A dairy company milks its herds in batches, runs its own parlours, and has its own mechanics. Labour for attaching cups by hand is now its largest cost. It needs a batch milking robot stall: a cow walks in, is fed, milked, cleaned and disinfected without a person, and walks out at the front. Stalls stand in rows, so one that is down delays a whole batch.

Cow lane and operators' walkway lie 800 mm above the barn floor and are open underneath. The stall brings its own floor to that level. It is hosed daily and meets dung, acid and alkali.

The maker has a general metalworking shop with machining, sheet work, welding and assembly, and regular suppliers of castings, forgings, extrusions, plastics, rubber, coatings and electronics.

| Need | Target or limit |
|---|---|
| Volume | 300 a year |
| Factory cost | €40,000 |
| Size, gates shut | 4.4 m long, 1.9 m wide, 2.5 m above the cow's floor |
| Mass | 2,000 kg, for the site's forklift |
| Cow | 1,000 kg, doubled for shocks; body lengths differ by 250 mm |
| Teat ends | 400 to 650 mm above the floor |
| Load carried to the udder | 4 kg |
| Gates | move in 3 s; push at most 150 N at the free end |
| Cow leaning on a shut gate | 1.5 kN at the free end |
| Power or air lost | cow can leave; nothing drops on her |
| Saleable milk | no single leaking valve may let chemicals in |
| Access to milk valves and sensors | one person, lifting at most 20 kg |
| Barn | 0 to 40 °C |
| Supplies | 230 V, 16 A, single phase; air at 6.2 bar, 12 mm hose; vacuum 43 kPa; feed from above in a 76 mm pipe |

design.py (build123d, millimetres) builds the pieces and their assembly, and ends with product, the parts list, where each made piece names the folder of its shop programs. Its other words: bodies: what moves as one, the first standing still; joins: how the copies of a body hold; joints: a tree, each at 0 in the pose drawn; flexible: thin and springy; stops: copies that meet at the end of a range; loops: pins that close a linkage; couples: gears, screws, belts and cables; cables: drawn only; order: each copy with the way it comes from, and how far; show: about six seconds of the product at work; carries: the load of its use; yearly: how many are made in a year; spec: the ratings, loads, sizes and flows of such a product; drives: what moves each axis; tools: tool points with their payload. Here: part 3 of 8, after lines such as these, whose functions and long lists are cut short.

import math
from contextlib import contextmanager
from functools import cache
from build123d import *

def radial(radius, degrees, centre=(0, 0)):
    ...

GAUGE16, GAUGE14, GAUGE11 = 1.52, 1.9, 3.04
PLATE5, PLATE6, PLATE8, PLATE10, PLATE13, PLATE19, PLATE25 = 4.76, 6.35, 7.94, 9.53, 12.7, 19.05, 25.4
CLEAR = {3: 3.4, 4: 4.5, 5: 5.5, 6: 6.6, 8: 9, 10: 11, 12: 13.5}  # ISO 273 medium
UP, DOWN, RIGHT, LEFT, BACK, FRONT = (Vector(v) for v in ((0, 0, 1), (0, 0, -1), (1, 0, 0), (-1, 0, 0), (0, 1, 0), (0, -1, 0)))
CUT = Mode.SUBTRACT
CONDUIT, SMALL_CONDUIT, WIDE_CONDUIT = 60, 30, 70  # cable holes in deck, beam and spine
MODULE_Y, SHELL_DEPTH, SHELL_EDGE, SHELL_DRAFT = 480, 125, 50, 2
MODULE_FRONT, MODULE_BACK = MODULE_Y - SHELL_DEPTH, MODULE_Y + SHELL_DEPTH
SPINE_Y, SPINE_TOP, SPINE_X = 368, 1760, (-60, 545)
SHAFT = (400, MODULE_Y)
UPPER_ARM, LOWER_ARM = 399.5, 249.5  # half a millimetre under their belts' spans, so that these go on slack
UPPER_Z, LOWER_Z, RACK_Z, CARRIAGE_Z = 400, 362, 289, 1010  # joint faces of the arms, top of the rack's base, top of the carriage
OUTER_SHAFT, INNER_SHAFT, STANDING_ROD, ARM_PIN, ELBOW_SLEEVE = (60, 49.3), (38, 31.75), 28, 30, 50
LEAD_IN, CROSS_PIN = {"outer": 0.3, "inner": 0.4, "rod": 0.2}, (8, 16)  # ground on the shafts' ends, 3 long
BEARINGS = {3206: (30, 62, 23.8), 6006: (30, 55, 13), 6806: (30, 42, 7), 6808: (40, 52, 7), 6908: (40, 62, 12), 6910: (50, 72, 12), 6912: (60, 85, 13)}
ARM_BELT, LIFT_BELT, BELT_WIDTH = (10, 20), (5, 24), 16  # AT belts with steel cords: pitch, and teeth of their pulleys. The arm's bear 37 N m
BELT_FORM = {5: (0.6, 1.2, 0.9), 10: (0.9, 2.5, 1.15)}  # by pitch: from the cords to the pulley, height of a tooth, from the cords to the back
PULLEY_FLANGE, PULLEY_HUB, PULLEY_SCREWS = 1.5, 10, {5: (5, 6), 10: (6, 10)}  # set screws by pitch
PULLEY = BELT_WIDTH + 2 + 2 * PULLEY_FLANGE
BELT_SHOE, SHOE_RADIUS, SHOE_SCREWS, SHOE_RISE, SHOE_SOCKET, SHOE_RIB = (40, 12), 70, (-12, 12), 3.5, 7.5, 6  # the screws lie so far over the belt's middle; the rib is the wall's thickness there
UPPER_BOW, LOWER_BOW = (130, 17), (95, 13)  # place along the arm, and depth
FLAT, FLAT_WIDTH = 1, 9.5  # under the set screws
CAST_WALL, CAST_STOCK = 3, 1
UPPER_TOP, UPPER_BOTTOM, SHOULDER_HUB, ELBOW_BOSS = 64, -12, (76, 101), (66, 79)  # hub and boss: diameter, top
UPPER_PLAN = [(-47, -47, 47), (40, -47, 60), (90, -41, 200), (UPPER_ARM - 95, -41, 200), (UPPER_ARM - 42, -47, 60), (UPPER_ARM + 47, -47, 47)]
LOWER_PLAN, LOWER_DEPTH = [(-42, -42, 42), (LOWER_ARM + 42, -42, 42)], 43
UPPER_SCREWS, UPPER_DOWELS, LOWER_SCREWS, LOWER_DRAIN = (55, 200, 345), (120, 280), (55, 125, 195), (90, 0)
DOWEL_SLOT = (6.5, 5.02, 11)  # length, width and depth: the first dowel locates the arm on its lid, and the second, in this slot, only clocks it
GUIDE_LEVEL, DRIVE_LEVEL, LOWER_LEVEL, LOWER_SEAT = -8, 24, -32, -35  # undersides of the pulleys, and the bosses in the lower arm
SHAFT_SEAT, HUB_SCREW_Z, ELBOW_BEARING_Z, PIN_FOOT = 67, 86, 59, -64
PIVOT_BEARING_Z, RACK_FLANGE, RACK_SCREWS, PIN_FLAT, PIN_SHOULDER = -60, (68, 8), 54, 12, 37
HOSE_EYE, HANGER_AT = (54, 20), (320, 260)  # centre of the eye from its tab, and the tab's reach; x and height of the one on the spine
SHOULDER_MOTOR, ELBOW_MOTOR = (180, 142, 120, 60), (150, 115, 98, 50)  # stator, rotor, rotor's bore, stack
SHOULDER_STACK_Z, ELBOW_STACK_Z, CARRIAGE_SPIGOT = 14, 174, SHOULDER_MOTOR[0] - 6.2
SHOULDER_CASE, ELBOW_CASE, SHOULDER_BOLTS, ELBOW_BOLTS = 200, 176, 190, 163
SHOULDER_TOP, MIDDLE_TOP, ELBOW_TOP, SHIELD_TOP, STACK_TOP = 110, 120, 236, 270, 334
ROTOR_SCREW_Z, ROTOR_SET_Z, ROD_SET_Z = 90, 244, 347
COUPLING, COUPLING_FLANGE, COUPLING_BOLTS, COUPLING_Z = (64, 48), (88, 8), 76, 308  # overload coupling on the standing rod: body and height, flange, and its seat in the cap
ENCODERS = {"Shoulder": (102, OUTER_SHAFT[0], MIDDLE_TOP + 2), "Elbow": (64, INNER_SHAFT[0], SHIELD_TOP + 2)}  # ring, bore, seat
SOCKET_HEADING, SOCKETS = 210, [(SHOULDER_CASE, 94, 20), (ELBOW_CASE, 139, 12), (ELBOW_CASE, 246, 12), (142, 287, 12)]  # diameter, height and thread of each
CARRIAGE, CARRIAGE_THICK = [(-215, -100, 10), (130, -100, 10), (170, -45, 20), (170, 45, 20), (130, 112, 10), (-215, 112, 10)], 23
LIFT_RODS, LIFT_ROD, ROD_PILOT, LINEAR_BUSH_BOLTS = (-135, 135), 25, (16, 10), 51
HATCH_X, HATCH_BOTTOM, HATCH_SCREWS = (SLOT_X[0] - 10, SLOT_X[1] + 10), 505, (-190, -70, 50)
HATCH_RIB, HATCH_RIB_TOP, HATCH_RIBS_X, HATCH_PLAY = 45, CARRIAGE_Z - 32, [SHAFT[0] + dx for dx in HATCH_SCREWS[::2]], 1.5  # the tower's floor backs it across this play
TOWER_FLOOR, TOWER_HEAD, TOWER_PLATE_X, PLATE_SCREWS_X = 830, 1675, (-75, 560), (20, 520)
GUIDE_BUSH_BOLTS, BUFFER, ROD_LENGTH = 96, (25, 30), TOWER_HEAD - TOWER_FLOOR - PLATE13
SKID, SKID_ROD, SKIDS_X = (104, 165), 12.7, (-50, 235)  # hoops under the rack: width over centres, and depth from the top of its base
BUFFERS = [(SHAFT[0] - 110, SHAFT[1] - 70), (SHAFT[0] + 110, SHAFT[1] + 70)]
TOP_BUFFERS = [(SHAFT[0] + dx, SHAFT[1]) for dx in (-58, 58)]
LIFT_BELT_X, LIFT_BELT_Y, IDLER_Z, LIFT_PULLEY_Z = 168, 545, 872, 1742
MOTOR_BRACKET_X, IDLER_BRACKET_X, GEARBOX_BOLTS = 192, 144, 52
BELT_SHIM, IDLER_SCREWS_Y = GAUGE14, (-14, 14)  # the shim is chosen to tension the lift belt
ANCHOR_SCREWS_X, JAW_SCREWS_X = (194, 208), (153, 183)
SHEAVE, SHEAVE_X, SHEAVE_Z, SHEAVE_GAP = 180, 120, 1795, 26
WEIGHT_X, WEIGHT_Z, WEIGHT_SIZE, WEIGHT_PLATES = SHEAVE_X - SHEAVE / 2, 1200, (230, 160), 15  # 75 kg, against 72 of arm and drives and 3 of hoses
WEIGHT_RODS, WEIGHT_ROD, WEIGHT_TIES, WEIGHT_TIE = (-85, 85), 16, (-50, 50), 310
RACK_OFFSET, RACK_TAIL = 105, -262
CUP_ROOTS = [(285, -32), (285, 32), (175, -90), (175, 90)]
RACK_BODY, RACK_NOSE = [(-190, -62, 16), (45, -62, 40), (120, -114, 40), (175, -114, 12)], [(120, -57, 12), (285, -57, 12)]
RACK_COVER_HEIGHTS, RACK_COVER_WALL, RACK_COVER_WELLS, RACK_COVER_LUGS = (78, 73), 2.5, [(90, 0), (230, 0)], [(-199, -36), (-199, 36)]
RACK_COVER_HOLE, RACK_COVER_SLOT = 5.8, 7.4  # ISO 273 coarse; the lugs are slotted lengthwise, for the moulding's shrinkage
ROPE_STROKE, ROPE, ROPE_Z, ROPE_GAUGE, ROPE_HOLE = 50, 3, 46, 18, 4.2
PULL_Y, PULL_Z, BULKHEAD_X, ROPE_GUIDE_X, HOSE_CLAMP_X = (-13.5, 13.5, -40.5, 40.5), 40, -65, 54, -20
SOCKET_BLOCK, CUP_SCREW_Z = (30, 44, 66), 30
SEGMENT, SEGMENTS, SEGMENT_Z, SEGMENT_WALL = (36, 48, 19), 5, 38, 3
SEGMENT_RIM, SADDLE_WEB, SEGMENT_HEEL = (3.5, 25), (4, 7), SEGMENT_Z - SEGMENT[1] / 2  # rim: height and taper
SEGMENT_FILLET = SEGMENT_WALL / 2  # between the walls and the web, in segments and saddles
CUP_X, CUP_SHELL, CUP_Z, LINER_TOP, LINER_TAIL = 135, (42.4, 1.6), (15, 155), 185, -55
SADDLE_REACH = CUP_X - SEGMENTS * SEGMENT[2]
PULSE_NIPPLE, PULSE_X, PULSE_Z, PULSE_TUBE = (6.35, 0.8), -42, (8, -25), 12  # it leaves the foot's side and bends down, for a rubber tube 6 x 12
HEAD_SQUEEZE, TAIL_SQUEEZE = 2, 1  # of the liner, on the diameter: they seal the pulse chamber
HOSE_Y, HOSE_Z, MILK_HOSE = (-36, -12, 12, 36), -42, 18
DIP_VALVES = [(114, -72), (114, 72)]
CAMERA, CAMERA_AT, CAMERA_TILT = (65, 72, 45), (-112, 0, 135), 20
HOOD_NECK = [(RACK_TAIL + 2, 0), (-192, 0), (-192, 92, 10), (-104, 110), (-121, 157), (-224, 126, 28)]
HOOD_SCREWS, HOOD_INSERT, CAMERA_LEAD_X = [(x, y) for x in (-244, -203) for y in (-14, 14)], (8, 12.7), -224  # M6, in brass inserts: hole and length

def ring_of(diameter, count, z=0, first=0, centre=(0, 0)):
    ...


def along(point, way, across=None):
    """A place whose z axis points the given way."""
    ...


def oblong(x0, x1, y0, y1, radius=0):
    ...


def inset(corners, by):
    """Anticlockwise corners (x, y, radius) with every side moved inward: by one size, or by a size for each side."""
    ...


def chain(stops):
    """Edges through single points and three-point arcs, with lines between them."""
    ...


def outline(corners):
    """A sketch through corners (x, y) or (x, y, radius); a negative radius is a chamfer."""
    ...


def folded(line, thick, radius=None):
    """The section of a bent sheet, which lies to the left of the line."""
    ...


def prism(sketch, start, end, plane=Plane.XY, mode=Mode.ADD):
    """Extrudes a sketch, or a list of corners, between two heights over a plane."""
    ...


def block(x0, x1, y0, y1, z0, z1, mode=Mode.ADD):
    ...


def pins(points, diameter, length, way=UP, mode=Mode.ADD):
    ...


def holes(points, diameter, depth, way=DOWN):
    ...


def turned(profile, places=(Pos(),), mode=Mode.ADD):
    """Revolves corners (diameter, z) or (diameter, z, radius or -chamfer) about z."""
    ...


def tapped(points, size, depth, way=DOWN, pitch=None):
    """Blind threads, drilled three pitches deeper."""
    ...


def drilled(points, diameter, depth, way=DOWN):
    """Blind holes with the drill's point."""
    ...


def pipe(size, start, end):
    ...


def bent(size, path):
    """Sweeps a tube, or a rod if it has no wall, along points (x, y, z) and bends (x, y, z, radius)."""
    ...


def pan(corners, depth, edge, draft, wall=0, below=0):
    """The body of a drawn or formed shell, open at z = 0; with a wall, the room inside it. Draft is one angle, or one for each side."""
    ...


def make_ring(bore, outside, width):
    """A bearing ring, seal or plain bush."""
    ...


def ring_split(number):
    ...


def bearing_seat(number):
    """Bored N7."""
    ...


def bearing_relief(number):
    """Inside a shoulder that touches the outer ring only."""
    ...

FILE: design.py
def make_outer_ring(number):
    return make_ring(ring_split(number) + 0.1, *BEARINGS[number][1:])


def pitch_radius(belt):
    pitch, teeth = belt
    return teeth * pitch / (2 * math.pi)


def hub_diameter(belt, bore):
    """The set screws end flush with it."""
    return bore + 2 * (PULLEY_SCREWS[belt[0]][1] - FLAT)


def set_screw_z(level=0):
    return level + PULLEY + PULLEY_HUB / 2


def flats(diameter, levels):
    """One toward +x and one toward +y at each level."""
    for z in levels:
        block(diameter / 2 - FLAT, diameter, -diameter, diameter, z - FLAT_WIDTH / 2, z + FLAT_WIDTH / 2, CUT)
        block(-diameter, diameter, diameter / 2 - FLAT, diameter, z - FLAT_WIDTH / 2, z + FLAT_WIDTH / 2, CUT)


def make_pulley(belt, bore, hub=True, flat=None):
    """Flanged, on z = 0; the hub is on top, with two set screws."""
    (pitch, teeth), (under, tooth, _) = belt, BELT_FORM[belt[0]]
    tip = pitch_radius(belt) - under
    grooves = [radial(r, 360 * (k + 0.5 + share) / teeth) for k in range(teeth) for r, share in ((tip, -0.39), (tip - tooth - 0.1, -0.28), (tip - tooth - 0.1, 0.28), (tip, 0.39))]
    with BuildPart() as pulley:
        prism(grooves, PULLEY_FLANGE, PULLEY - PULLEY_FLANGE)
        pins([(0, 0, 0), (0, 0, PULLEY - PULLEY_FLANGE)], round(2 * tip + 5), PULLEY_FLANGE)
        if hub:
            pins([(0, 0, PULLEY)], hub_diameter(belt, bore), PULLEY_HUB)
            for way in (RIGHT, BACK):
                holes([(0, 0, set_screw_z())], PULLEY_SCREWS[pitch][0], bore, way)
        holes([(0, 0, 0)], bore, 50, UP)
        if flat:
            block(flat, bore / 2 + 1, -bore / 2, bore / 2, 0, PULLEY)
    return pulley.part


def bowed_run(radius, centres, bow, out=0):
    """The arcs of a belt's +y run, so far outside its cords: off one pulley, under the shoe, and onto the other."""
    x, depth = bow
    reach = SHOE_RADIUS + BELT_FORM[ARM_BELT[0]][2]
    shoe = (x, radius - depth + reach)
    first, second = (math.degrees(math.atan2(shoe[1], x - end) + hand * math.acos((radius + reach) / math.dist(shoe, (end, 0)))) for end, hand in ((0, 1), (centres, -1)))
    arc = lambda size, start, end, centre: tuple(Vector(*radial(size, angle, centre)) for angle in (start, (start + end) / 2, end))
    return [arc(radius + out, 90, first, (0, 0)), arc(out - reach, first, second, shoe), arc(radius + out, second, 90, (centres, 0))]


def make_belt(kind, centres, heading=0, bow=None):
    """Round two equal pulleys at x = 0 and x = centres, which are turned back by the heading; its teeth lie in their grooves."""
    (pitch, teeth), (under, tooth, back) = kind, BELT_FORM[kind[0]]
    radius, turn, land, span = pitch_radius(kind), teeth * pitch / 2, 0.05 - under, pitch * round(centres / pitch)
    run = lambda out: bowed_run(radius, centres, bow, out) if bow else [(Vector(x, radius + out),) for x in (0, centres)]
    cords = chain(run(0) + [run(0)[-1][-1:]])

    def point(s, out):
        side, s = divmod((s + math.radians(heading) * radius) % (2 * (span + turn)), span + turn)
        if s < span and not side:
            return cords.position_at(s / span) + UP.cross(cords.tangent_at(s / span)) * out
        x, y = (s * centres / span, radius + out) if s < span else radial(radius + out, 90 - math.degrees((s - span) / radius), (centres, 0))
        return Vector(centres - x, -y) if side else Vector(x, y)

    count, reach = round(2 * span / pitch) + teeth, radius + back
    inside = [point((k + 0.5 + share) * pitch, out) for k in range(count) for share, out in ((-0.36, land), (-0.25, land - tooth), (0.25, land - tooth), (0.36, land))]
    ends = [tuple(Vector(*radial(reach, angle - 90 * k, (x, 0))) for k in range(3)) for x, angle in ((centres, 90), (0, -90))]
    with BuildPart() as belt:
        prism(Face(chain([*run(back), *ends, run(back)[0][:1]]), [Wire.make_polygon(inside)]), -BELT_WIDTH / 2, BELT_WIDTH / 2)
    return belt.part


def shoe_place(bow, level):
    """In its arm: on the back of the belt whose pulleys stand on that level."""
    return Pos(bow[0], pitch_radius(ARM_BELT) - bow[1] + BELT_FORM[ARM_BELT[0]][2], level + PULLEY / 2)


def shoe_screws(y):
    return [(x, y, SHOE_RISE) for x in SHOE_SCREWS]


def shoe_rib(bow, half_width):
    """Thickens the arm's side for the shoe's screws."""
    return Solid.make_box(BELT_SHOE[0], 20, 200).moved(Pos(bow[0] - BELT_SHOE[0] / 2, half_width - SHOE_RIB, -100))


def shoe_threads(bow, level):
    holes([(shoe_place(bow, level) * Pos(p)).position for p in shoe_screws(BELT_SHOE[1])], 6, 20, BACK)


def make_belt_shoe():
    length, thick = BELT_SHOE
    with BuildPart() as shoe:
        pins([(0, SHOE_RADIUS, -PLATE19 / 2)], 2 * SHOE_RADIUS, PLATE19)
        prism(oblong(-length / 2, length / 2, -5, thick, 2), -PLATE19 / 2, PLATE19 / 2, mode=Mode.INTERSECT)
        drilled(shoe_screws(thick), 6.2, SHOE_SOCKET, FRONT)
    return shoe.part


# ==== Arms: investment castings, faced and bored


def both_sides(half):
    return half + [(x, -y, r) for x, y, r in half[::-1]]


def upper_arm_room():
    return pan(both_sides(UPPER_PLAN), UPPER_TOP, 14, 1, CAST_WALL, 5) - shoe_rib(UPPER_BOW, -UPPER_PLAN[2][1])


@cache
def upper_arm_casting():
    (hub, hub_top), (boss, boss_top) = SHOULDER_HUB, ELBOW_BOSS
    with BuildPart() as casting:
        add(pan(both_sides(UPPER_PLAN), UPPER_TOP, 14, 1, below=CAST_STOCK))
        turned([(0, UPPER_TOP - 6), (hub, UPPER_TOP - 6), (hub, hub_top, 2), (0, hub_top)])
        add(upper_arm_room(), mode=CUT)
        turned([(0, SHAFT_SEAT - 11), (62, SHAFT_SEAT - 11, 2), (62, UPPER_TOP), (0, UPPER_TOP)])
        turned([(0, ELBOW_BEARING_Z - 3), (boss, ELBOW_BEARING_Z - 3, 2), (boss, boss_top, 2), (0, boss_top)], [Pos(UPPER_ARM, 0)])
        pins([(x, 0, -CAST_STOCK) for x in UPPER_SCREWS], 15, UPPER_TOP - 1)
        pins([(x, 0, -CAST_STOCK) for x in UPPER_DOWELS], 12, UPPER_TOP - 1)
        holes([(0, 0, hub_top)], OUTER_SHAFT[0] - 2 * CAST_STOCK, hub_top - SHAFT_SEAT - CAST_STOCK)
        holes([(0, 0, hub_top)], bearing_relief(6808), hub_top)
        holes([(UPPER_ARM, 0, boss_top)], bearing_relief(6006), boss_top)
    return casting.part


def hub_screws(diameter, z):
    return [(Vector(p), Vector(*p[:2]).normalized()) for p in ring_of(diameter, 4, z, 45)]


def cross_pins(z):
    """Two through the outer shaft's wall and a hub, drilled together, carry the torque without play; each is its outer end and the way in."""
    return [(way * (OUTER_SHAFT[1] / 2 + CROSS_PIN[1] - 2.5) + UP * z, -way) for way in (RIGHT, LEFT)]


def cross_pin_holes(z):
    for way in (RIGHT, LEFT):
        holes([(0, 0, z)], CROSS_PIN[0], 45, way)


def dowel_slot():
    length, width, _ = DOWEL_SLOT
    return outline(oblong(UPPER_DOWELS[1] - length / 2, UPPER_DOWELS[1] + length / 2, -width / 2, width / 2, width / 2))


def make_upper_arm():
    hub_top, boss_top = SHOULDER_HUB[1], ELBOW_BOSS[1]
    with BuildPart() as arm:
        add(upper_arm_casting())
        split(bisect_by=Plane.XY)
        holes([(0, 0, hub_top)], OUTER_SHAFT[0] + 0.04, hub_top - SHAFT_SEAT)
        holes([(0, 0, SHAFT_SEAT)], bearing_seat(6808), BEARINGS[6808][2])
        holes([(UPPER_ARM, 0, boss_top)], bearing_seat(6006), boss_top - ELBOW_BEARING_Z)
        for level in (GUIDE_LEVEL, DRIVE_LEVEL):
            shoe_threads(UPPER_BOW, level)
        cross_pin_holes(HUB_SCREW_Z)
        holes([(x, 0, UPPER_TOP) for x in UPPER_SCREWS], CLEAR[6], UPPER_TOP)
        holes([(x, 0, UPPER_TOP) for x in UPPER_SCREWS], 11, 6.5)
        turned([(0, 0), (5, 0), (5, 12), (4.8, 12), (4.8, 13), (0, 14.4)], [Pos(UPPER_DOWELS[0], 0)], CUT)
        prism(dowel_slot(), 0, DOWEL_SLOT[2], mode=CUT)
        for point, way in hub_screws(SHOULDER_HUB[0], HUB_SCREW_Z):
            holes([point], CLEAR[6], 12, -way)
    return arm.part


def upper_lid_room():
    return pan(both_sides(UPPER_PLAN), -UPPER_BOTTOM, 10, 1, CAST_WALL, 5).moved(Rot(180, 0, 0))


@cache
def upper_lid_casting():
    floor = UPPER_BOTTOM + CAST_WALL
    with BuildPart() as casting:
        add(pan(both_sides(UPPER_PLAN), -UPPER_BOTTOM, 10, 1, below=CAST_STOCK).moved(Rot(180, 0, 0)))
        add(upper_lid_room(), mode=CUT)
        turned([(0, -26), (56, -26, 6), (70, UPPER_BOTTOM + 1), (0, UPPER_BOTTOM + 1)])
        turned([(0, -31), (82, -31, 3), (82, floor - 1), (0, floor - 1)], [Pos(UPPER_ARM, 0)])
        pins([(x, 0, floor - 1) for x in UPPER_SCREWS], 15, CAST_STOCK - floor + 1)
        pins([(x, 0, floor - 1) for x in UPPER_DOWELS], 12, CAST_STOCK - floor + 1)
        holes([(0, 0, 0)], bearing_relief(6806), 22)
        holes([(UPPER_ARM, 0, 0)], BEARINGS[6910][1] - 2 * CAST_STOCK, 20)
        holes([(UPPER_ARM, 0, 0)], ELBOW_SLEEVE + 3, 40)
    return casting.part


def make_upper_arm_lid():
    """The lower half of the upper arm; the joint is sealed with liquid gasket."""
    with BuildPart() as lid:
        add(upper_lid_casting())
        split(bisect_by=Plane.XY, keep=Keep.BOTTOM)
        holes([(0, 0, 0)], bearing_seat(6806), 19)
        holes([(UPPER_ARM, 0, 0)], bearing_seat(6910), 21)
        holes([(UPPER_ARM, 0, 0)], ELBOW_SLEEVE + 12, 28)
        holes([(x, 0, 0) for x in UPPER_SCREWS], 6, -UPPER_BOTTOM)
        holes([(x, 0, 0) for x in UPPER_DOWELS], 5, -UPPER_BOTTOM)
    return lid.part


def lower_arm_room():
    return pan(both_sides(LOWER_PLAN), LOWER_DEPTH, 12, 1, CAST_WALL, 5).moved(Rot(180, 0, 0)) - shoe_rib(LOWER_BOW, -LOWER_PLAN[0][1])


@cache
def lower_arm_casting():
    top, floor = LOWER_SEAT + CAST_STOCK, 2 - LOWER_DEPTH
    with BuildPart() as casting:
        add(pan(both_sides(LOWER_PLAN), LOWER_DEPTH, 12, 1, below=CAST_STOCK).moved(Rot(180, 0, 0)))
        add(lower_arm_room(), mode=CUT)
        turned([(0, PIN_FOOT - 8), (46, PIN_FOOT - 8, 3), (46, top), (0, top)])
        turned([(0, PIVOT_BEARING_Z - 3), (72, PIVOT_BEARING_Z - 3, 3), (72, top), (0, top)], [Pos(LOWER_ARM, 0)])
        pins([(x, 0, floor) for x in LOWER_SCREWS], 12, CAST_STOCK - floor)
        holes([(0, 0, 0)], ARM_PIN - 3, -PIN_FOOT - CAST_STOCK)
        holes([(LOWER_ARM, 0, 0)], BEARINGS[3206][1] - 2 * CAST_STOCK, -PIVOT_BEARING_Z - CAST_STOCK)
        holes([(LOWER_ARM, 0, 0)], bearing_relief(3206), 70)
    return casting.part


def make_lower_arm():
    with BuildPart() as arm:
        add(lower_arm_casting())
        split(bisect_by=Plane.XY, keep=Keep.BOTTOM)
        holes([(0, 0, 0)], 48, -LOWER_SEAT)
        holes([(LOWER_ARM, 0, 0)], 73, -LOWER_SEAT)
        holes([(0, 0, 0)], ARM_PIN, -PIN_FOOT)
        holes([(0, 0, 0)], CLEAR[8], 80)
        holes([(LOWER_ARM, 0, 0)], bearing_seat(3206), -PIVOT_BEARING_Z)
        tapped([(x, 0, 0) for x in LOWER_SCREWS], 5, 11)
        holes([LOWER_DRAIN], CLEAR[6], LOWER_DEPTH)
        shoe_threads(LOWER_BOW, LOWER_LEVEL)
    return arm.part


def make_lower_arm_lid():
    with BuildPart() as lid:
        prism(both_sides(LOWER_PLAN), 0, GAUGE11)
        holes([(0, 0)], ELBOW_SLEEVE + 1, GAUGE11, UP)
        holes([(x, 0) for x in LOWER_SCREWS], CLEAR[5], GAUGE11, UP)
    return lid.part


def elbow_pin_flats():
    return [set_screw_z(UPPER_Z - LOWER_Z + DRIVE_LEVEL)]


def make_elbow_pin():
    """Of bar as sold quenched and tempered. Fast in the lower arm; it carries the driven pulley and hangs in the upper arm's top bearing."""
    top = UPPER_Z - LOWER_Z + ELBOW_BEARING_Z + BEARINGS[6006][2]
    with BuildPart() as pin:
        turned([(0, PIN_FOOT + 0.5), (ARM_PIN + 0.03, PIN_FOOT + 0.5, -1), (ARM_PIN + 0.03, LOWER_SEAT), (33, LOWER_SEAT), (33, LOWER_LEVEL), (ARM_PIN, LOWER_LEVEL), (ARM_PIN, top, -1), (0, top)])
        flats(ARM_PIN, elbow_pin_flats())
        tapped([(0, 0, PIN_FOOT + 0.5)], 8, 16, UP)
        tapped([(0, 0, top)], 6, 12)
    return pin.part


def sleeve_flats():
    return [set_screw_z(), set_screw_z(UPPER_Z + GUIDE_LEVEL - LOWER_Z - LOWER_LEVEL)]


def make_elbow_sleeve():
    """Keeps its heading, and hands it on from the upper arm's guide belt to the lower arm's."""
    length = sleeve_flats()[-1] + PULLEY_HUB / 2 + 1
    with BuildPart() as sleeve:
        turned([(bearing_seat(6806), 0, -0.5), (ELBOW_SLEEVE, 0, -0.5), (ELBOW_SLEEVE, length, -0.5), (bearing_seat(6806), length, -0.5)])
        flats(ELBOW_SLEEVE, sleeve_flats())
    return sleeve.part


def make_rack_pin():
    """Of bar as sold quenched and tempered."""
    base, top = RACK_Z - LOWER_Z, LOWER_LEVEL + PULLEY - 0.5
    flange = base + RACK_FLANGE[1]
    with BuildPart() as pin:
        turned([(0, base - 6), (16, base - 6, -1), (16, base), (RACK_FLANGE[0], base), (RACK_FLANGE[0], flange, -0.5), (PIN_SHOULDER, flange), (PIN_SHOULDER, PIVOT_BEARING_Z), (ARM_PIN, PIVOT_BEARING_Z), (ARM_PIN, top, -1), (0, top)])
        block(PIN_FLAT - 0.03, ARM_PIN, -ARM_PIN, ARM_PIN, LOWER_LEVEL - 0.5, top, CUT)
        tapped([(0, 0, top)], 6, 12)
        holes(ring_of(RACK_SCREWS, 4, flange, 45), 6, RACK_FLANGE[1])
    return pin.part


def make_spacer(bore, outside, length):
    with BuildPart() as spacer:
        turned([(bore, 0), (outside, 0), (outside, length), (bore, length)])
    return spacer.part


def make_elbow_cap():
    seat, reach = bearing_seat(6006) + 0.05, ELBOW_BEARING_Z + BEARINGS[6006][2] - ELBOW_BOSS[1]
    with BuildPart() as cap:
        turned([(48, reach), (seat, reach, -0.8), (seat, 0), (62, 0), (62, 4, 3), (0, 4), (0, 0), (48, 0)])
    return cap.part


def make_hose_eye():
    """One under the elbow and one on the spine keep the rack's hoses off the deck. Its tab lies under z = 0."""
    (drop, reach), half = HOSE_EYE, CONDUIT / 2 + 9
    with BuildPart() as eye:
        prism(folded([(reach, -drop - half), (reach, 0), (-14, 0)], GAUGE11), -half, half, Plane.YZ)
        prism([(-half, 1), (-half, -drop - half, half - 2), (half, -drop - half, half - 2), (half, 1)], -50, 50, Plane.XZ, Mode.INTERSECT)
        holes([(0, reach, -drop)], CONDUIT, GAUGE11, FRONT)
        holes([(0, 0)], CLEAR[8], GAUGE11)
    return eye.part


# ==== Shafts and motors


def shaft_span(shaft):
    """From the top of the carriage."""
    low = {"outer": SHAFT_SEAT, "inner": DRIVE_LEVEL, "rod": -19}[shaft] + UPPER_Z - CARRIAGE_Z
    return low, {"outer": ENCODERS["Shoulder"][2] + 19, "inner": ENCODERS["Elbow"][2] + 19, "rod": COUPLING_Z + COUPLING[1]}[shaft]


def shaft_outside(shaft):
    """Corners (diameter, z) of what is ground, with a lead-in at each end."""
    (low, high), diameter = shaft_span(shaft), {"outer": OUTER_SHAFT[0], "inner": INNER_SHAFT[0], "rod": STANDING_ROD}[shaft]
    end = diameter - 2 * LEAD_IN[shaft]
    return [(end, low), (diameter, low + 3), (diameter, high - 3), (end, high)]


def ground_shaft(shaft, bore):
    low, high = shaft_span(shaft)
    turned([*shaft_outside(shaft), (bore, high), (bore, low)])


def make_outer_shaft():
    with BuildPart() as shaft:
        ground_shaft("outer", OUTER_SHAFT[1])
        for z in (UPPER_Z + HUB_SCREW_Z - CARRIAGE_Z, ROTOR_SCREW_Z):
            cross_pin_holes(z)
            for point, way in hub_screws(OUTER_SHAFT[0], z):
                holes([point], 6, 8, -way)
    return shaft.part


def inner_shaft_flats():
    return [set_screw_z(shaft_span("inner")[0]), ROTOR_SET_Z]


def make_inner_shaft():
    with BuildPart() as shaft:
        ground_shaft("inner", INNER_SHAFT[1])
        flats(INNER_SHAFT[0], inner_shaft_flats())
    return shaft.part


def standing_rod_flats():
    return [set_screw_z(UPPER_Z + GUIDE_LEVEL - CARRIAGE_Z), ROD_SET_Z]


def make_standing_rod():
    """Its flats clock the rack's heading to the carriage, through the overload coupling."""
    with BuildPart() as rod:
        ground_shaft("rod", 0)
        flats(STANDING_ROD, standing_rod_flats())
    return rod.part


def make_stator(motor):
    outside, rotor, _, stack = motor
    bore, coil_in, coil_out = rotor + 1.2, rotor + 4, outside - 9
    with BuildPart() as stator:
        turned([(coil_in, -8, 3), (coil_out, -8, 3), (coil_out, 0), (outside, 0), (outside, stack), (coil_out, stack), (coil_out, stack + 8, 3), (coil_in, stack + 8, 3), (coil_in, stack), (bore, stack), (bore, 0), (coil_in, 0)])
    return stator.part


def make_rotor(motor):
    return make_ring(motor[2], motor[1], motor[3])


def socket_hole(number):
    diameter, z, size = SOCKETS[number]
    holes([(*radial(diameter / 2, SOCKET_HEADING), z)], size, 20, Vector(*radial(-1, SOCKET_HEADING)))


def make_carriage():
    x, y = SHAFT
    bore, _, width = BEARINGS[6912]
    with BuildPart() as carriage:
        prism(CARRIAGE, -CARRIAGE_THICK, 0)
        pins([(0, 0, 0)], CARRIAGE_SPIGOT, 2)
        holes([(0, 0, 2)], bearing_seat(6912), width)
        holes([(0, 0, 2)], 75, width + 8)
        holes([(0, 0, 2)], bore + 3, 30)
        holes([(dx, 0, 0) for dx in LIFT_RODS], 30, CARRIAGE_THICK)
        holes(ring_of(SHOULDER_BOLTS, 6), CLEAR[5], CARRIAGE_THICK)
        tapped([p for dx in LIFT_RODS for p in ring_of(LINEAR_BUSH_BOLTS, 4, 0, 45, (dx, 0))], 5, 11)
        tapped([(ax - x, anchor_y() + 6 - y, 0) for ax in ANCHOR_SCREWS_X], 5, 13)
        tapped([(SHEAVE_X + SHEAVE / 2 - x, 0, 0)], 8, 15)
        tapped([(dx, CARRIAGE[-1][1], -CARRIAGE_THICK / 2) for dx in HATCH_SCREWS], 6, 12, FRONT)
    return carriage.part


def make_shoulder_housing():
    bore = SHOULDER_MOTOR[0]
    with BuildPart() as housing:
        turned([(bore - 6, 0, -0.5), (SHOULDER_CASE, 0, -0.5), (SHOULDER_CASE, SHOULDER_TOP, -0.5), (bore + 0.05, SHOULDER_TOP, -0.8), (bore + 0.05, SHOULDER_STACK_Z), (bore - 6, SHOULDER_STACK_Z)])
        tapped(ring_of(SHOULDER_BOLTS, 6), 5, 14, UP)
        tapped(ring_of(SHOULDER_BOLTS, 6, SHOULDER_TOP), 5, 12)
        socket_hole(0)
    return housing.part


def make_shoulder_hub():
    bore, seat, low, top = OUTER_SHAFT[0] + 0.04, SHOULDER_MOTOR[2] - 0.04, SHOULDER_STACK_Z, SHOULDER_TOP - 4
    ring, high = ring_split(6912) - 1, low + SHOULDER_MOTOR[3]
    with BuildPart() as hub:
        turned([(bore, 2, -0.5), (ring, 2), (ring, 8), (seat + 8, 8), (seat + 8, low), (seat, low), (seat, high, -1), (84, high), (84, top - 4, -1), (ring, top - 4), (ring, top), (bore, top, -0.5)])
        for point, way in hub_screws(84, ROTOR_SCREW_Z):
            holes([point], CLEAR[6], 14, -way)
        cross_pin_holes(ROTOR_SCREW_Z)
    return hub.part


def reader_screws(joint):
    ring, _, z = ENCODERS[joint]
    return [(ring / 2 + 17.2, y, z) for y in (-14, 14)]

def make_middle_shield():
    low, top, seat = SHOULDER_TOP - 4, ENCODERS["Shoulder"][2], bearing_seat(6912)
    with BuildPart() as shield:
        turned([(seat, low, -0.5), (SHOULDER_MOTOR[0], low, -0.8), (SHOULDER_MOTOR[0], SHOULDER_TOP), (SHOULDER_CASE, SHOULDER_TOP), (SHOULDER_CASE, MIDDLE_TOP), (163.95, MIDDLE_TOP), (163.95, top, -0.5), (78, top), (78, low + 13), (seat, low + 13)])
        holes(ring_of(SHOULDER_BOLTS, 6, MIDDLE_TOP), CLEAR[5], 12)
        tapped(reader_screws("Shoulder"), 3, 8)
    return shield.part


def make_elbow_housing():
    bore, seat, web = ELBOW_MOTOR[0], bearing_seat(6908), ELBOW_STACK_Z - 10
    with BuildPart() as housing:
        turned([(164, MIDDLE_TOP, -0.5), (SHOULDER_CASE, MIDDLE_TOP), (SHOULDER_CASE, MIDDLE_TOP + 10, -0.5), (ELBOW_CASE, MIDDLE_TOP + 10), (ELBOW_CASE, ELBOW_TOP, -0.5), (bore + 0.05, ELBOW_TOP, -0.8), (bore + 0.05, ELBOW_STACK_Z),
                (bore - 6, ELBOW_STACK_Z), (bore - 6, web), (seat, web, -0.5), (seat, web - 12), (bearing_relief(6908), web - 12), (bearing_relief(6908), web - 16), (164, web - 16)])
        holes(ring_of(SHOULDER_BOLTS, 6, MIDDLE_TOP + 10), CLEAR[5], 10)
        tapped(ring_of(ELBOW_BOLTS, 6, ELBOW_TOP), 5, 15)
        socket_hole(1)
    return housing.part


def make_elbow_hub():
    bore, seat, low, top = INNER_SHAFT[0] + 0.04, ELBOW_MOTOR[2] - 0.04, ELBOW_STACK_Z, SHIELD_TOP - 14
    ring, high, neck = ring_split(6908) - 1, low + ELBOW_MOTOR[3], hub_diameter(ARM_BELT, INNER_SHAFT[0])
    with BuildPart() as hub:
        turned([(bore, low - 10, -0.5), (ring, low - 10), (ring, low - 6), (seat + 8, low - 6), (seat + 8, low), (seat, low), (seat, high, -1), (neck, high), (neck, top - 4, -1), (ring, top - 4), (ring, top), (bore, top, -0.5)])
        for way in (RIGHT, BACK):
            holes([(0, 0, ROTOR_SET_Z)], 6, 30, way)
    return hub.part


def make_top_shield():
    seat, web, top = bearing_seat(6908), SHIELD_TOP - 14, ENCODERS["Elbow"][2]
    with BuildPart() as shield:
        turned([(142, ELBOW_TOP - 3), (ELBOW_MOTOR[0], ELBOW_TOP - 3, -0.8), (ELBOW_MOTOR[0], ELBOW_TOP), (ELBOW_CASE, ELBOW_TOP), (ELBOW_CASE, SHIELD_TOP), (129.95, SHIELD_TOP), (129.95, top, -0.5), (bearing_relief(6908), top), (bearing_relief(6908), web + 12), (seat, web + 12), (seat, web, -0.5), (142, web)])
        holes(ring_of(ELBOW_BOLTS, 6, SHIELD_TOP), CLEAR[5], SHIELD_TOP - ELBOW_TOP)
        tapped(reader_screws("Elbow"), 3, 8)
        socket_hole(2)
    return shield.part


def make_drive_cap():
    """Covers the elbow encoder and seats the overload coupling; its rim meets the upper buffers."""
    bore, seat = STANDING_ROD + 2, COUPLING_FLANGE[0] + 0.1
    with BuildPart() as cap:
        turned([(130, SHIELD_TOP, -0.5), (ELBOW_CASE, SHIELD_TOP), (ELBOW_CASE, SHIELD_TOP + 8, -0.5), (142, SHIELD_TOP + 8), (142, STACK_TOP, -1), (seat, STACK_TOP, -1), (seat, COUPLING_Z), (bore, COUPLING_Z), (bore, 297, -0.5), (130, 297)])
        holes(ring_of(ELBOW_BOLTS, 6, SHIELD_TOP + 8), CLEAR[5], 8)
        holes(ring_of(COUPLING_BOLTS, 4, COUPLING_Z, 45), 5, COUPLING_Z - 297)
        socket_hole(3)
    return cap.part


def coupling_set_screws():
    return [(way * (hub_diameter(ARM_BELT, STANDING_ROD) / 2) + UP * (ROD_SET_Z - COUPLING_Z), way) for way in (RIGHT, BACK)]


def coupling_lead(rise=0, out=0):
    return (*radial(COUPLING[0] / 2 - 4.5 + out, SOCKET_HEADING), COUPLING[1] - 12 + rise)


def make_overload_coupling():
    """Holds the rack's heading without play. A kick turns its hub against sprung ball ramps before the guide belts reach their rating;
    its switch then lets the motors go slack, and it springs back to the same heading."""
    # Hub and body are drawn as one, at rest
    (body, height), (flange, thick), bore, neck = COUPLING, COUPLING_FLANGE, STANDING_ROD + 0.03, hub_diameter(ARM_BELT, STANDING_ROD)
    with BuildPart() as coupling:
        turned([(bore, 0, -0.5), (flange, 0, -0.5), (flange, thick), (body, thick), (body, height - 18, -1), (neck, height - 18), (neck, height, -1), (bore, height)])
        holes(ring_of(COUPLING_BOLTS, 4, 0, 45), CLEAR[5], thick, UP)
        pins([coupling_lead()], 6, 6, DOWN)
        for point, way in coupling_set_screws():
            holes([point], 6, 12, -way)
    return coupling.part


def make_encoder_ring(joint):
    ring, bore, _ = ENCODERS[joint]
    with BuildPart() as scale_ring:
        turned([(bore + 0.04, 0.5), (ring, 0.5), (ring, 10), (bore + 14, 10), (bore + 14, 18, -0.5), (bore + 0.04, 18)])
        for way in (LEFT, BACK):
            holes([(0, 0, 14)], 4, bore, way)
    return scale_ring.part


def make_encoder_reader():
    """Its face is at x = 0.2, the air gap."""
    with BuildPart() as reader:
        prism(oblong(0.2, 25.2, -17.5, 17.5, 2), 0, 10)
        holes([(17.2, y) for y in (-14, 14)], CLEAR[3], 10, UP)
    return reader.part


def make_socket():
    with BuildPart() as socket:
        turned([(6, -5.5), (12, -5.5, -0.5), (12, 0), (15, 0), (15, 4), (14, 4), (14, 26, -1.5), (6, 26)])
    return socket.part


def make_power_socket():
    with BuildPart() as socket:
        turned([(12, -8), (20, -8, -0.5), (20, 0), (25, 0), (25, 5), (22, 5), (22, 14), (26, 14), (26, 34), (22, 36), (22, 50, -2), (12, 50)])
    return socket.part


def make_linear_bush():
    with BuildPart() as bush:
        turned([(LIFT_ROD + 0.04, 0), (62, 0), (62, 8, -0.5), (40, 8), (40, 112, -1), (LIFT_ROD + 0.04, 112)])
        holes(ring_of(LINEAR_BUSH_BOLTS, 4, 0, 45), CLEAR[5], 8, UP)
    return bush.part


def make_hatch():
    """Rides with the carriage, and shuts the slot over the upper arm."""
    with BuildPart() as hatch:
        prism(oblong(*HATCH_X, HATCH_BOTTOM, CARRIAGE_Z, 8), 0, GAUGE11)
        holes([(SHAFT[0] + dx, CARRIAGE_Z - CARRIAGE_THICK / 2) for dx in HATCH_SCREWS], CLEAR[6], GAUGE11, UP)
    return hatch.part


def make_hatch_rib():
    """Drawn in (y, height) from the back of the hatch."""
    with BuildPart() as rib:
        prism([(0, HATCH_BOTTOM + 5), (0, HATCH_RIB_TOP), (-HATCH_RIB, HATCH_RIB_TOP, 8), (-HATCH_RIB, HATCH_BOTTOM + 160, 50), (-15, HATCH_BOTTOM + 5, 5)], -PLATE6 / 2, PLATE6 / 2)
    return rib.part


# ==== Lift


def plate_screws():
    return [(x, z + PLATE13 / 2) for x in PLATE_SCREWS_X for z in (TOWER_FLOOR, TOWER_HEAD)]


def rod_feet():
    return [(SHAFT[0] + dx, MODULE_Y) for dx in LIFT_RODS] + [(WEIGHT_X + dx, MODULE_Y) for dx in WEIGHT_RODS]


def idler_screws(z=0):
    return [(IDLER_BRACKET_X + PLATE13 / 2, LIFT_BELT_Y + dy, z) for dy in IDLER_SCREWS_Y]


def tower_plate(notch=()):
    (x0, x1), y0, y1 = TOWER_PLATE_X, SPINE_Y + PLATE5, MODULE_BACK - GAUGE11
    prism([(x0, y0, -20), (x1, y0, -20), (x1, y1, -20), *notch, (x0, y1, -20)], 0, PLATE13)
    holes(rod_feet()[:2], ROD_PILOT[0], PLATE13, UP)
    holes(rod_feet()[2:], CLEAR[8], PLATE13, UP)
    tapped([(x, y0, PLATE13 / 2) for x in PLATE_SCREWS_X], 6, 14, BACK)
    tapped([(x, y1, PLATE13 / 2) for x in PLATE_SCREWS_X], 6, 14, FRONT)
    prism(oblong(-20, 90, 390, 425, 15), 0, PLATE13, mode=CUT)  # cables


def make_tower_floor():
    x0, x1, y = HATCH_X[0] - 6, HATCH_X[1] + 6, MODULE_BACK - GAUGE11
    edge = SHAFT[1] + CARRIAGE[-1][1] - HATCH_PLAY
    slots = [(x + dx, *rest) for x in HATCH_RIBS_X[::-1] for dx, *rest in ((7, edge), (7, edge - HATCH_RIB - 2, 5), (-7, edge - HATCH_RIB - 2, 5), (-7, edge))]
    with BuildPart() as floor:
        tower_plate([(x1, y), (x1, edge, 4), *slots, (x0, edge, 4), (x0, y)])
        holes([SHAFT], 80.3, PLATE13, UP)
        holes(ring_of(GUIDE_BUSH_BOLTS, 4, 0, 45, SHAFT) + BUFFERS, 6, PLATE13, UP)
        holes(idler_screws(), CLEAR[6], PLATE13, UP)
    return floor.part


def make_tower_head():
    with BuildPart() as head:
        tower_plate()
        prism(oblong(LIFT_BELT_X - 14, LIFT_BELT_X + 14, LIFT_BELT_Y - 28, LIFT_BELT_Y + 28, 8), 0, PLATE13, mode=CUT)
        holes([(SHEAVE_X + side * SHEAVE / 2, MODULE_Y) for side in (-1, 1)], 20, PLATE13, UP)
        holes(TOP_BUFFERS, 6, PLATE13, UP)
    return head.part


def make_guide_bush():
    """Lets the outer shaft turn and slide; the wiper sits in its lower end."""
    bore = OUTER_SHAFT[0] + 0.25
    with BuildPart() as bush:
        turned([(70, -30), (80, -30, -1), (80, 0), (112, 0), (112, 12, -1), (bore, 12, -1), (bore, -23), (70, -23)])
        holes(ring_of(GUIDE_BUSH_BOLTS, 4, 0, 45), CLEAR[6], 12, UP)
    return bush.part


def make_weight_rod():
    with BuildPart() as rod:
        turned([(0, 0), (WEIGHT_ROD, 0, -1), (WEIGHT_ROD, ROD_LENGTH, -1), (0, ROD_LENGTH)])
        holes([(0, 0, 0)], 8, 20, UP)
        holes([(0, 0, ROD_LENGTH)], 8, 20)
    return rod.part


def make_lift_rod():
    """Its pilots sit in reamed holes of both plates."""
    pilot, reach = ROD_PILOT[0] - 0.03, ROD_PILOT[1]
    with BuildPart() as rod:
        turned([(0, -reach), (pilot, -reach, -1), (pilot, 0), (LIFT_ROD, 0, -1), (LIFT_ROD, ROD_LENGTH, -1), (pilot, ROD_LENGTH), (pilot, ROD_LENGTH + reach, -1), (0, ROD_LENGTH + reach)])
        holes([(0, 0, -reach)], 8, 20, UP)
        holes([(0, 0, ROD_LENGTH + reach)], 8, 20)
    return rod.part


def make_buffer():
    with BuildPart() as buffer:
        turned([(0, -12), (6, -12, -0.6), (6, 0), (BUFFER[0], 0), (BUFFER[0], BUFFER[1], 4), (0, BUFFER[1])])
    return buffer.part


def make_idler_bracket():
    height = IDLER_Z - TOWER_FLOOR - PLATE13 - BELT_SHIM
    with BuildPart() as bracket:
        prism([(-22, -height), (22, -height), (22, 18, 12), (-22, 18, 12)], 0, PLATE13)
        holes([(0, 0)], 10, PLATE13, UP)
        tapped([(y, -height, PLATE13 / 2) for y in IDLER_SCREWS_Y], 6, 14, BACK)
    return bracket.part


def make_belt_shim():
    with BuildPart() as shim:
        prism(oblong(-PLATE13 / 2, PLATE13 / 2, -22, 22, 2), 0, BELT_SHIM)
        holes([(0, y) for y in IDLER_SCREWS_Y], CLEAR[6], BELT_SHIM, UP)
    return shim.part


def make_motor_bracket():
    height = LIFT_PULLEY_Z - TOWER_HEAD - PLATE13
    with BuildPart() as bracket:
        prism([(-35, -height), (35, -height), (35, 35, 8), (-35, 35, 8)], 0, PLATE10)
        holes([(0, 0)], 40.3, PLATE10, UP)
        holes(ring_of(GEARBOX_BOLTS, 4, 0, 45), CLEAR[5], PLATE10, UP)
    return bracket.part


def make_lift_motor():
    """Planetary gear, servo motor and encoder behind the flange at z = 0."""
    with BuildPart() as motor:
        turned([(14.1, -20), (0, -20), (0, -50), (60, -50), (60, 0, -1), (40, 0), (40, 3), (14.1, 3)])
        prism(oblong(-30, 30, -30, 30, -6), -165, -50)
        turned([(0, -195), (54, -195, 4), (54, -165), (0, -165)])
        block(-12, 12, 28, 44, -160, -125)
        holes(ring_of(GEARBOX_BOLTS, 4, 0, 45), 5, 12)
    return motor.part


def make_lift_motor_shaft():
    with BuildPart() as shaft:
        turned([(0, -19.9), (14, -19.9), (14, 43, -1), (0, 43)])
        block(FLAT - 7, -8, -8, 8, 8, 43, CUT)
        block(-8, 8, 7 - FLAT, 8, 8, 43, CUT)
    return shaft.part


def make_sheave_cheek(hole):
    height = SHEAVE_Z - TOWER_HEAD - PLATE13
    with BuildPart() as cheek:
        prism([(-60, -height), (60, -height), (22, 24, 18), (-22, 24, 18)], 0, PLATE10)
        holes([(0, 0)], hole, PLATE10, UP)
    return cheek.part


def make_sheave():
    half = SHEAVE_GAP / 2 - 0.5
    side = [(12.05, half), (44, half), (50, 4), (SHEAVE - 30, 4), (SHEAVE - 20, 9), (SHEAVE + 12, 9), (SHEAVE + 12, 6), (SHEAVE - 5.5, 2)]
    with BuildPart() as sheave:
        turned(side + [(d, -z) for d, z in side[::-1]])
    return sheave.part


def make_weight_plate():
    width, depth = WEIGHT_SIZE
    with BuildPart() as plate:
        prism(oblong(-width / 2, width / 2, -depth / 2 + 25, depth / 2 + 15, 10), 0, PLATE19)
        holes([(dx, 0) for dx in WEIGHT_RODS], 24, PLATE19, UP)
        holes([(0, dy + 10) for dy in WEIGHT_TIES], CLEAR[10], PLATE19, UP)
        holes([(0, 0)], 8, PLATE19, UP)
    return plate.part


def make_weight_bush():
    with BuildPart() as bush:
        turned([(WEIGHT_ROD + 0.3, -18), (24.1, -18, -1), (24.1, 0), (32, 0), (32, 3, -0.5), (WEIGHT_ROD + 0.3, 3, -0.5)])
    return bush.part


def make_eye_bolt():
    with BuildPart() as bolt:
        turned([(0, -13), (8, -13, -0.8), (8, 0), (20, 0), (20, 6, 2), (0, 6)])
        with Locations(along((0, 0, 18), BACK)):
            Torus(14, 4)
    return bolt.part


def anchor_y():
    """The back of the belt's far run."""
    return LIFT_BELT_Y + pitch_radius(LIFT_BELT) + BELT_FORM[LIFT_BELT[0]][2]


def make_belt_anchor():
    with BuildPart() as bar:
        block(JAW_SCREWS_X[0] - 6, ANCHOR_SCREWS_X[1] + 7, 0, 12.7, 0, 38.1)
        holes([(x, 6, 0) for x in ANCHOR_SCREWS_X], CLEAR[5], 38.1, UP)
        holes([(x, 0, 19) for x in JAW_SCREWS_X], CLEAR[5], 12.7, BACK)
    return bar.part


def make_belt_jaw():
    # Its teeth are not drawn
    with BuildPart() as jaw:
        block(JAW_SCREWS_X[0] - 6, JAW_SCREWS_X[1] + 6, -2.65 - 8, -2.65, 1, 37)
        holes([(x, 0, 19) for x in JAW_SCREWS_X], 5, 12, FRONT)
    return jaw.part


# ==== Rack and cups


def socket_screws():
    return [(x - SOCKET_BLOCK[0] / 2, y + dy) for x, y in CUP_ROOTS for dy in (-12, 12)]


def dip_valve_screws():
    return [(x + dx, y) for x, y in DIP_VALVES[:2] for dx in (-8, 8)]


def bar_screws(x):
    return [(x, -27), (x, 27)]


def make_rack_base():
    (front, side), (nose, half) = RACK_BODY[-1][:2], RACK_NOSE[-1][:2]
    far = [(RACK_TAIL, 34, 8), (-190, 62, 16), (45, 62, 40), (120, -side, 40), (front, -side, 3), (front, 5 - half, 3), (nose, 5 - half, 3)]
    near = [(x, -y, r) for x, y, r in far]
    lug = [(-50, -62, 15), (-36, -RACK_OFFSET - 36, 30), (36, -RACK_OFFSET - 36, 30), (60, -RACK_OFFSET - 9, 40)]
    with BuildPart() as base:
        prism(near[:2] + lug + near[4:] + far[::-1], -PLATE10, 0)
        holes([(0, -RACK_OFFSET)], 16.2, PLATE10)
        holes(ring_of(RACK_SCREWS, 4, 0, 45, (0, -RACK_OFFSET)), CLEAR[6], PLATE10)
        holes(bar_screws(BULKHEAD_X + 20), 6, PLATE10)
        holes(bar_screws(ROPE_GUIDE_X) + dip_valve_screws() + [(HOSE_CLAMP_X, y) for y in (-52, 52)], CLEAR[5], PLATE10)
        holes(socket_screws(), CLEAR[4], PLATE10)
        holes(HOOD_SCREWS, CLEAR[6], PLATE10)
        holes(RACK_COVER_WELLS + RACK_COVER_LUGS, 5, PLATE10)
        holes([(CAMERA_LEAD_X, 0)], 16, PLATE10)  # camera cable
        prism(oblong(-160, -95, -48, 48, 10), -PLATE10, 0, mode=CUT)  # air tubes
    return base.part


def skid_path():
    half, low = SKID[0] / 2, SKID_ROD / 2 - SKID[1]
    return [(0, -half, -PLATE10), (0, -half, low, 26), (0, half, low, 26), (0, half, -PLATE10)]


def make_rack_skid():
    """When the cow treads on the rack, the lift sinks and the skids take her weight to the floor, past the arm and round the hoses."""
    with BuildPart() as skid:
        bent((SKID_ROD, 0), skid_path())
    return skid.part


def make_bulkhead():
    with BuildPart() as bulkhead:
        prism(folded([(BULKHEAD_X, 56), (BULKHEAD_X, 0), (BULKHEAD_X + 32, 0)], PLATE5), -54, 54, Plane.XZ)
        holes([(BULKHEAD_X, y, PULL_Z) for y in PULL_Y], 16, PLATE5, RIGHT)
        holes(bar_screws(BULKHEAD_X + 20), CLEAR[6], PLATE5, UP)
    return bulkhead.part


def make_rope_terminal():
    with BuildPart() as terminal:
        turned([(6, 0), (11, 0, -0.5), (11, 20), (8, 24), (8, 32, -1), (0, 32), (0, 18), (6, 18)])
    return terminal.part


def make_rope_guide():
    with BuildPart() as guide:
        block(-6.35, 6.35, -52, 52, 0, 50.8)
        holes([(-6.35, y, PULL_Z) for y in PULL_Y], 9, 12.7, RIGHT)
        tapped(bar_screws(0), 5, 14, UP)
    return guide.part


def make_hose_clamp():
    """Drawn in (y, height)."""
    with BuildPart() as clamp:
        prism([(-60, -78, 14), (60, -78, 14), (60, -PLATE10), (-60, -PLATE10)], -PLATE19 / 2, PLATE19 / 2)
        holes([(y, HOSE_Z, PLATE19 / 2) for y in HOSE_Y], MILK_HOSE + 0.5, PLATE19)
        holes([(y, HOSE_Z - 22, PLATE19 / 2) for y in HOSE_Y], 10.5, PLATE19)
        tapped([(y, -PLATE10, 0) for y in (-52, 52)], 5, 14, FRONT)
    return clamp.part


def make_dip_valve():
    with BuildPart() as valve:
        add(pan(oblong(-35, 35, -22, 22, 10), 46, 12, 6))
        pins([(20, y, 28) for y in (-9, 9)], 6, 24, RIGHT)
        pins([(-20, y, 28) for y in (-9, 9)], 6, 24, LEFT)
        holes([(x, 0, 0) for x in (-8, 8)], 5, 12, UP)
    return valve.part


def rack_cover_body(wall=0, below=0):
    """Body and nose, blended where they meet; with a wall, the room inside them."""
    body, nose = (pan(both_sides(plan), height, 10, 3, wall, below) for plan, height in zip((RACK_BODY, RACK_NOSE), RACK_COVER_HEIGHTS))
    both = body + nose
    return both if wall else both.fillet(RACK_COVER_WALL / 2, [edge for edge in new_edges(body, nose, combined=both) if edge.center().Z > 1])


def rack_cover_wells(wall=0):
    """The screws go down these; with a wall, their outside."""
    foot, mouth, floor, blend = 6 + wall, 7.5 + wall, RACK_COVER_WALL - wall, RACK_COVER_WALL / 2
    wells = []
    for centre, top in zip(RACK_COVER_WELLS, RACK_COVER_HEIGHTS):
        root = [(mouth, top - wall, blend), (mouth + 2 * blend, top - wall), (mouth + 2 * blend, top - wall / 2), (0, top - wall / 2)]
        section = [(0, floor), (foot, floor), *root] if wall else [(0, floor), (foot, floor, blend), (mouth, top), (0, top)]
        wells.append(Solid.revolve(Plane.XZ * outline(section), 360, Axis.Z).moved(Pos(*centre)))
    return wells


def make_rack_cover():
    length, width, height = SOCKET_BLOCK
    with BuildPart() as cover:
        add(rack_cover_body())
        for x, y in RACK_COVER_LUGS:
            prism(oblong(x - 7, x + 11, y - 7, y + 7, 2), 0, RACK_COVER_WALL)
        add(rack_cover_body(RACK_COVER_WALL, 5), mode=CUT)
        add(rack_cover_wells(RACK_COVER_WALL))
        add(rack_cover_wells(), mode=CUT)
        holes(RACK_COVER_WELLS, RACK_COVER_HOLE, RACK_COVER_WALL, UP)
        for x, y in RACK_COVER_LUGS:
            prism(oblong(x - RACK_COVER_SLOT / 2, x + RACK_COVER_SLOT / 2, y - RACK_COVER_HOLE / 2, y + RACK_COVER_HOLE / 2, RACK_COVER_HOLE / 2), 0, RACK_COVER_WALL, mode=CUT)
        for x, y in CUP_ROOTS:
            sides = sorted((y - math.copysign(width / 2 + 1.7, y), y + math.copysign(width, y)))
            add(pan(oblong(x - length - 1.7, x + 10, *sides), height + 0.5, 0, 1), mode=CUT)
    return cover.part


def camera_place():
    return along(CAMERA_AT, (math.cos(math.radians(CAMERA_TILT)), 0, math.sin(math.radians(CAMERA_TILT))), (-math.sin(math.radians(CAMERA_TILT)), 0, math.cos(math.radians(CAMERA_TILT))))


def camera_screws(side, out=0):
    return [(x, side * (CAMERA[1] / 2 + out), 15) for x in (-18, 18)]


def make_camera_hood():
    face, (height, width, depth) = Plane(camera_place()), CAMERA
    pocket = oblong(-height / 2, height / 2, -width / 2, width / 2, 6)
    with BuildPart() as hood:
        prism(HOOD_NECK, -24, 24, Plane.XZ)
        prism(inset(pocket, -3.3), -3, depth - 6, face)
        prism(inset(HOOD_NECK, [-1, 3, 3, -6, 3, 3]), -21, 21, Plane.XZ, CUT)
        prism(inset(pocket, -0.3), 0, depth, face, CUT)
        pins(HOOD_SCREWS, 18, 20)
        holes(HOOD_SCREWS, HOOD_INSERT[0], HOOD_INSERT[1] + 2, UP)
        for side in (-1, 1):
            holes([face.from_local_coords(p) for p in camera_screws(side, 4)], CLEAR[4], 4, Vector(0, -side, 0) * face.y_dir.Y)
    return hood.part


def make_camera():
    height, width, depth = CAMERA
    with BuildPart() as camera:
        prism(oblong(-height / 2, height / 2, -width / 2, width / 2, 6), 0, depth)
        prism(oblong(-26, 26, -30, 30, 5), depth - 1, depth, mode=CUT)
        turned([(0, depth - 1), (22, depth - 1), (22, depth + 1, -0.8), (0, depth + 1)], [Pos(8, 0)])
        pins([(-14, y, depth - 1) for y in (-18, 18)], 10, 1)
        holes(camera_screws(1), 4, 8, FRONT)
        holes(camera_screws(-1), 4, 8, BACK)
    return camera.part


def rope_ways(z=0):
    """In a segment's section."""
    return [(side * ROPE_GAUGE / 2, ROPE_Z - SEGMENT_Z, z) for side in (-1, 1)]


def segment_section(by=0):
    return inset(oblong(-SEGMENT[0] / 2, SEGMENT[0] / 2, -SEGMENT[1] / 2, SEGMENT[1] / 2, 9), by)


def segment_rim():
    """Tapered, so that it finds the next segment as the rope is drawn in."""
    height, taper = SEGMENT_RIM
    return pan(segment_section(SEGMENT_WALL + 0.2), height, 0, taper) - pan(segment_section(2 * SEGMENT_WALL + 0.4), height + 1, 0, -2, below=1)


def lengthwise(x):
    """Where a segment lies, so far from its socket."""
    return along((x, 0, SEGMENT_Z), RIGHT, BACK)


def make_cup_socket():
    length, width, height = SOCKET_BLOCK
    with BuildPart() as socket:
        prism([(-width / 2, 0), (width / 2, 0), (width / 2, height, 8), (-width / 2, height, 8)], -length, 0, Plane.YZ)
        add(segment_rim().moved(lengthwise(0)))
        prism(oblong(-10, 10, 22, 40, 3), 4 - length, 0, Plane.YZ, CUT)
        holes([(lengthwise(-length) * Pos(p)).position for p in rope_ways()], ROPE_HOLE, length, RIGHT)
        holes([(-length / 2, y) for y in (-12, 12)], 3.2, 14, UP)
    return socket.part


def make_cup_segment():
    """A loose bead on the doubled rope. Drawn tight, the beads hold the cup upright; slack, they let it hang on its teat."""
    length = SEGMENT[2]
    with BuildPart() as segment:
        add(pan(segment_section(), length, 0, 1))
        add(pan(segment_section(), length, SEGMENT_WALL + SEGMENT_FILLET, 1, SEGMENT_WALL, below=5), mode=CUT)
        add(segment_rim().moved(Pos(0, 0, length)))
        turned([(0, 0), (ROPE_HOLE + 0.7, 0), (ROPE_HOLE, length), (0, length)], [Pos(p) for p in rope_ways()], CUT)
    return segment.part


def saddle_socket():
    """Takes the last segment's rim, and the screw's head."""
    return pan(segment_section(SEGMENT_WALL), SADDLE_WEB[0], SEGMENT_FILLET, 1)


def make_cup_saddle():
    """Hollowed to the cup's shell and screwed to its boss. The rope's bight lies over the bridge."""
    (low, high), bridge = SADDLE_WEB, ROPE_GAUGE - ROPE_HOLE - 0.6
    with BuildPart() as saddle:
        add(pan(segment_section(), SADDLE_REACH - 13, 0, 1))
        holes([(0, -50, SADDLE_REACH)], CUP_SHELL[0], 100, BACK)
        pocket = pan(segment_section(SEGMENT_WALL + 0.3), SADDLE_REACH, 0, -1).moved(Pos(0, 0, high))
        add(pocket.fillet(SEGMENT_FILLET, pocket.faces().sort_by(Axis.Z)[0].edges()), mode=CUT)
        turned([(0, -2.4), (bridge, -2), (bridge, 2), (0, 2.4)], [along((0, ROPE_Z - SEGMENT_Z, high), BACK)])
        add(saddle_socket(), mode=CUT)
        for diameter, points in ((ROPE_HOLE, rope_ways()), (CLEAR[6], [(0, CUP_SCREW_Z - SEGMENT_Z)])):
            turned([(0, low), (diameter, low), (diameter + 0.15, high), (0, high)], [Pos(p) for p in points], CUT)
    return saddle.part


def make_cup_shell():
    with BuildPart() as shell:
        pipe(CUP_SHELL, *CUP_Z)
    return shell.part


def make_cup_foot():
    outside, top, hole = CUP_SHELL[0], CUP_Z[0], MILK_HOSE - TAIL_SQUEEZE
    with BuildPart() as foot:
        turned([(hole, top - 20, -0.5), (outside - 3, top - 20, 1), (outside, top - 8), (outside, top), (outside - 2 * CUP_SHELL[1], top), (outside - 5, top - 15, 1), (hole, top - 15, -0.5)])
        holes([(-outside / 2, 0, PULSE_Z[0])], 6.4, 4, RIGHT)
    return foot.part


def pulse_nipple_path():
    return [(2.5 - CUP_SHELL[0] / 2, 0, PULSE_Z[0]), (PULSE_X, 0, PULSE_Z[0], 10), (PULSE_X, 0, PULSE_Z[1])]
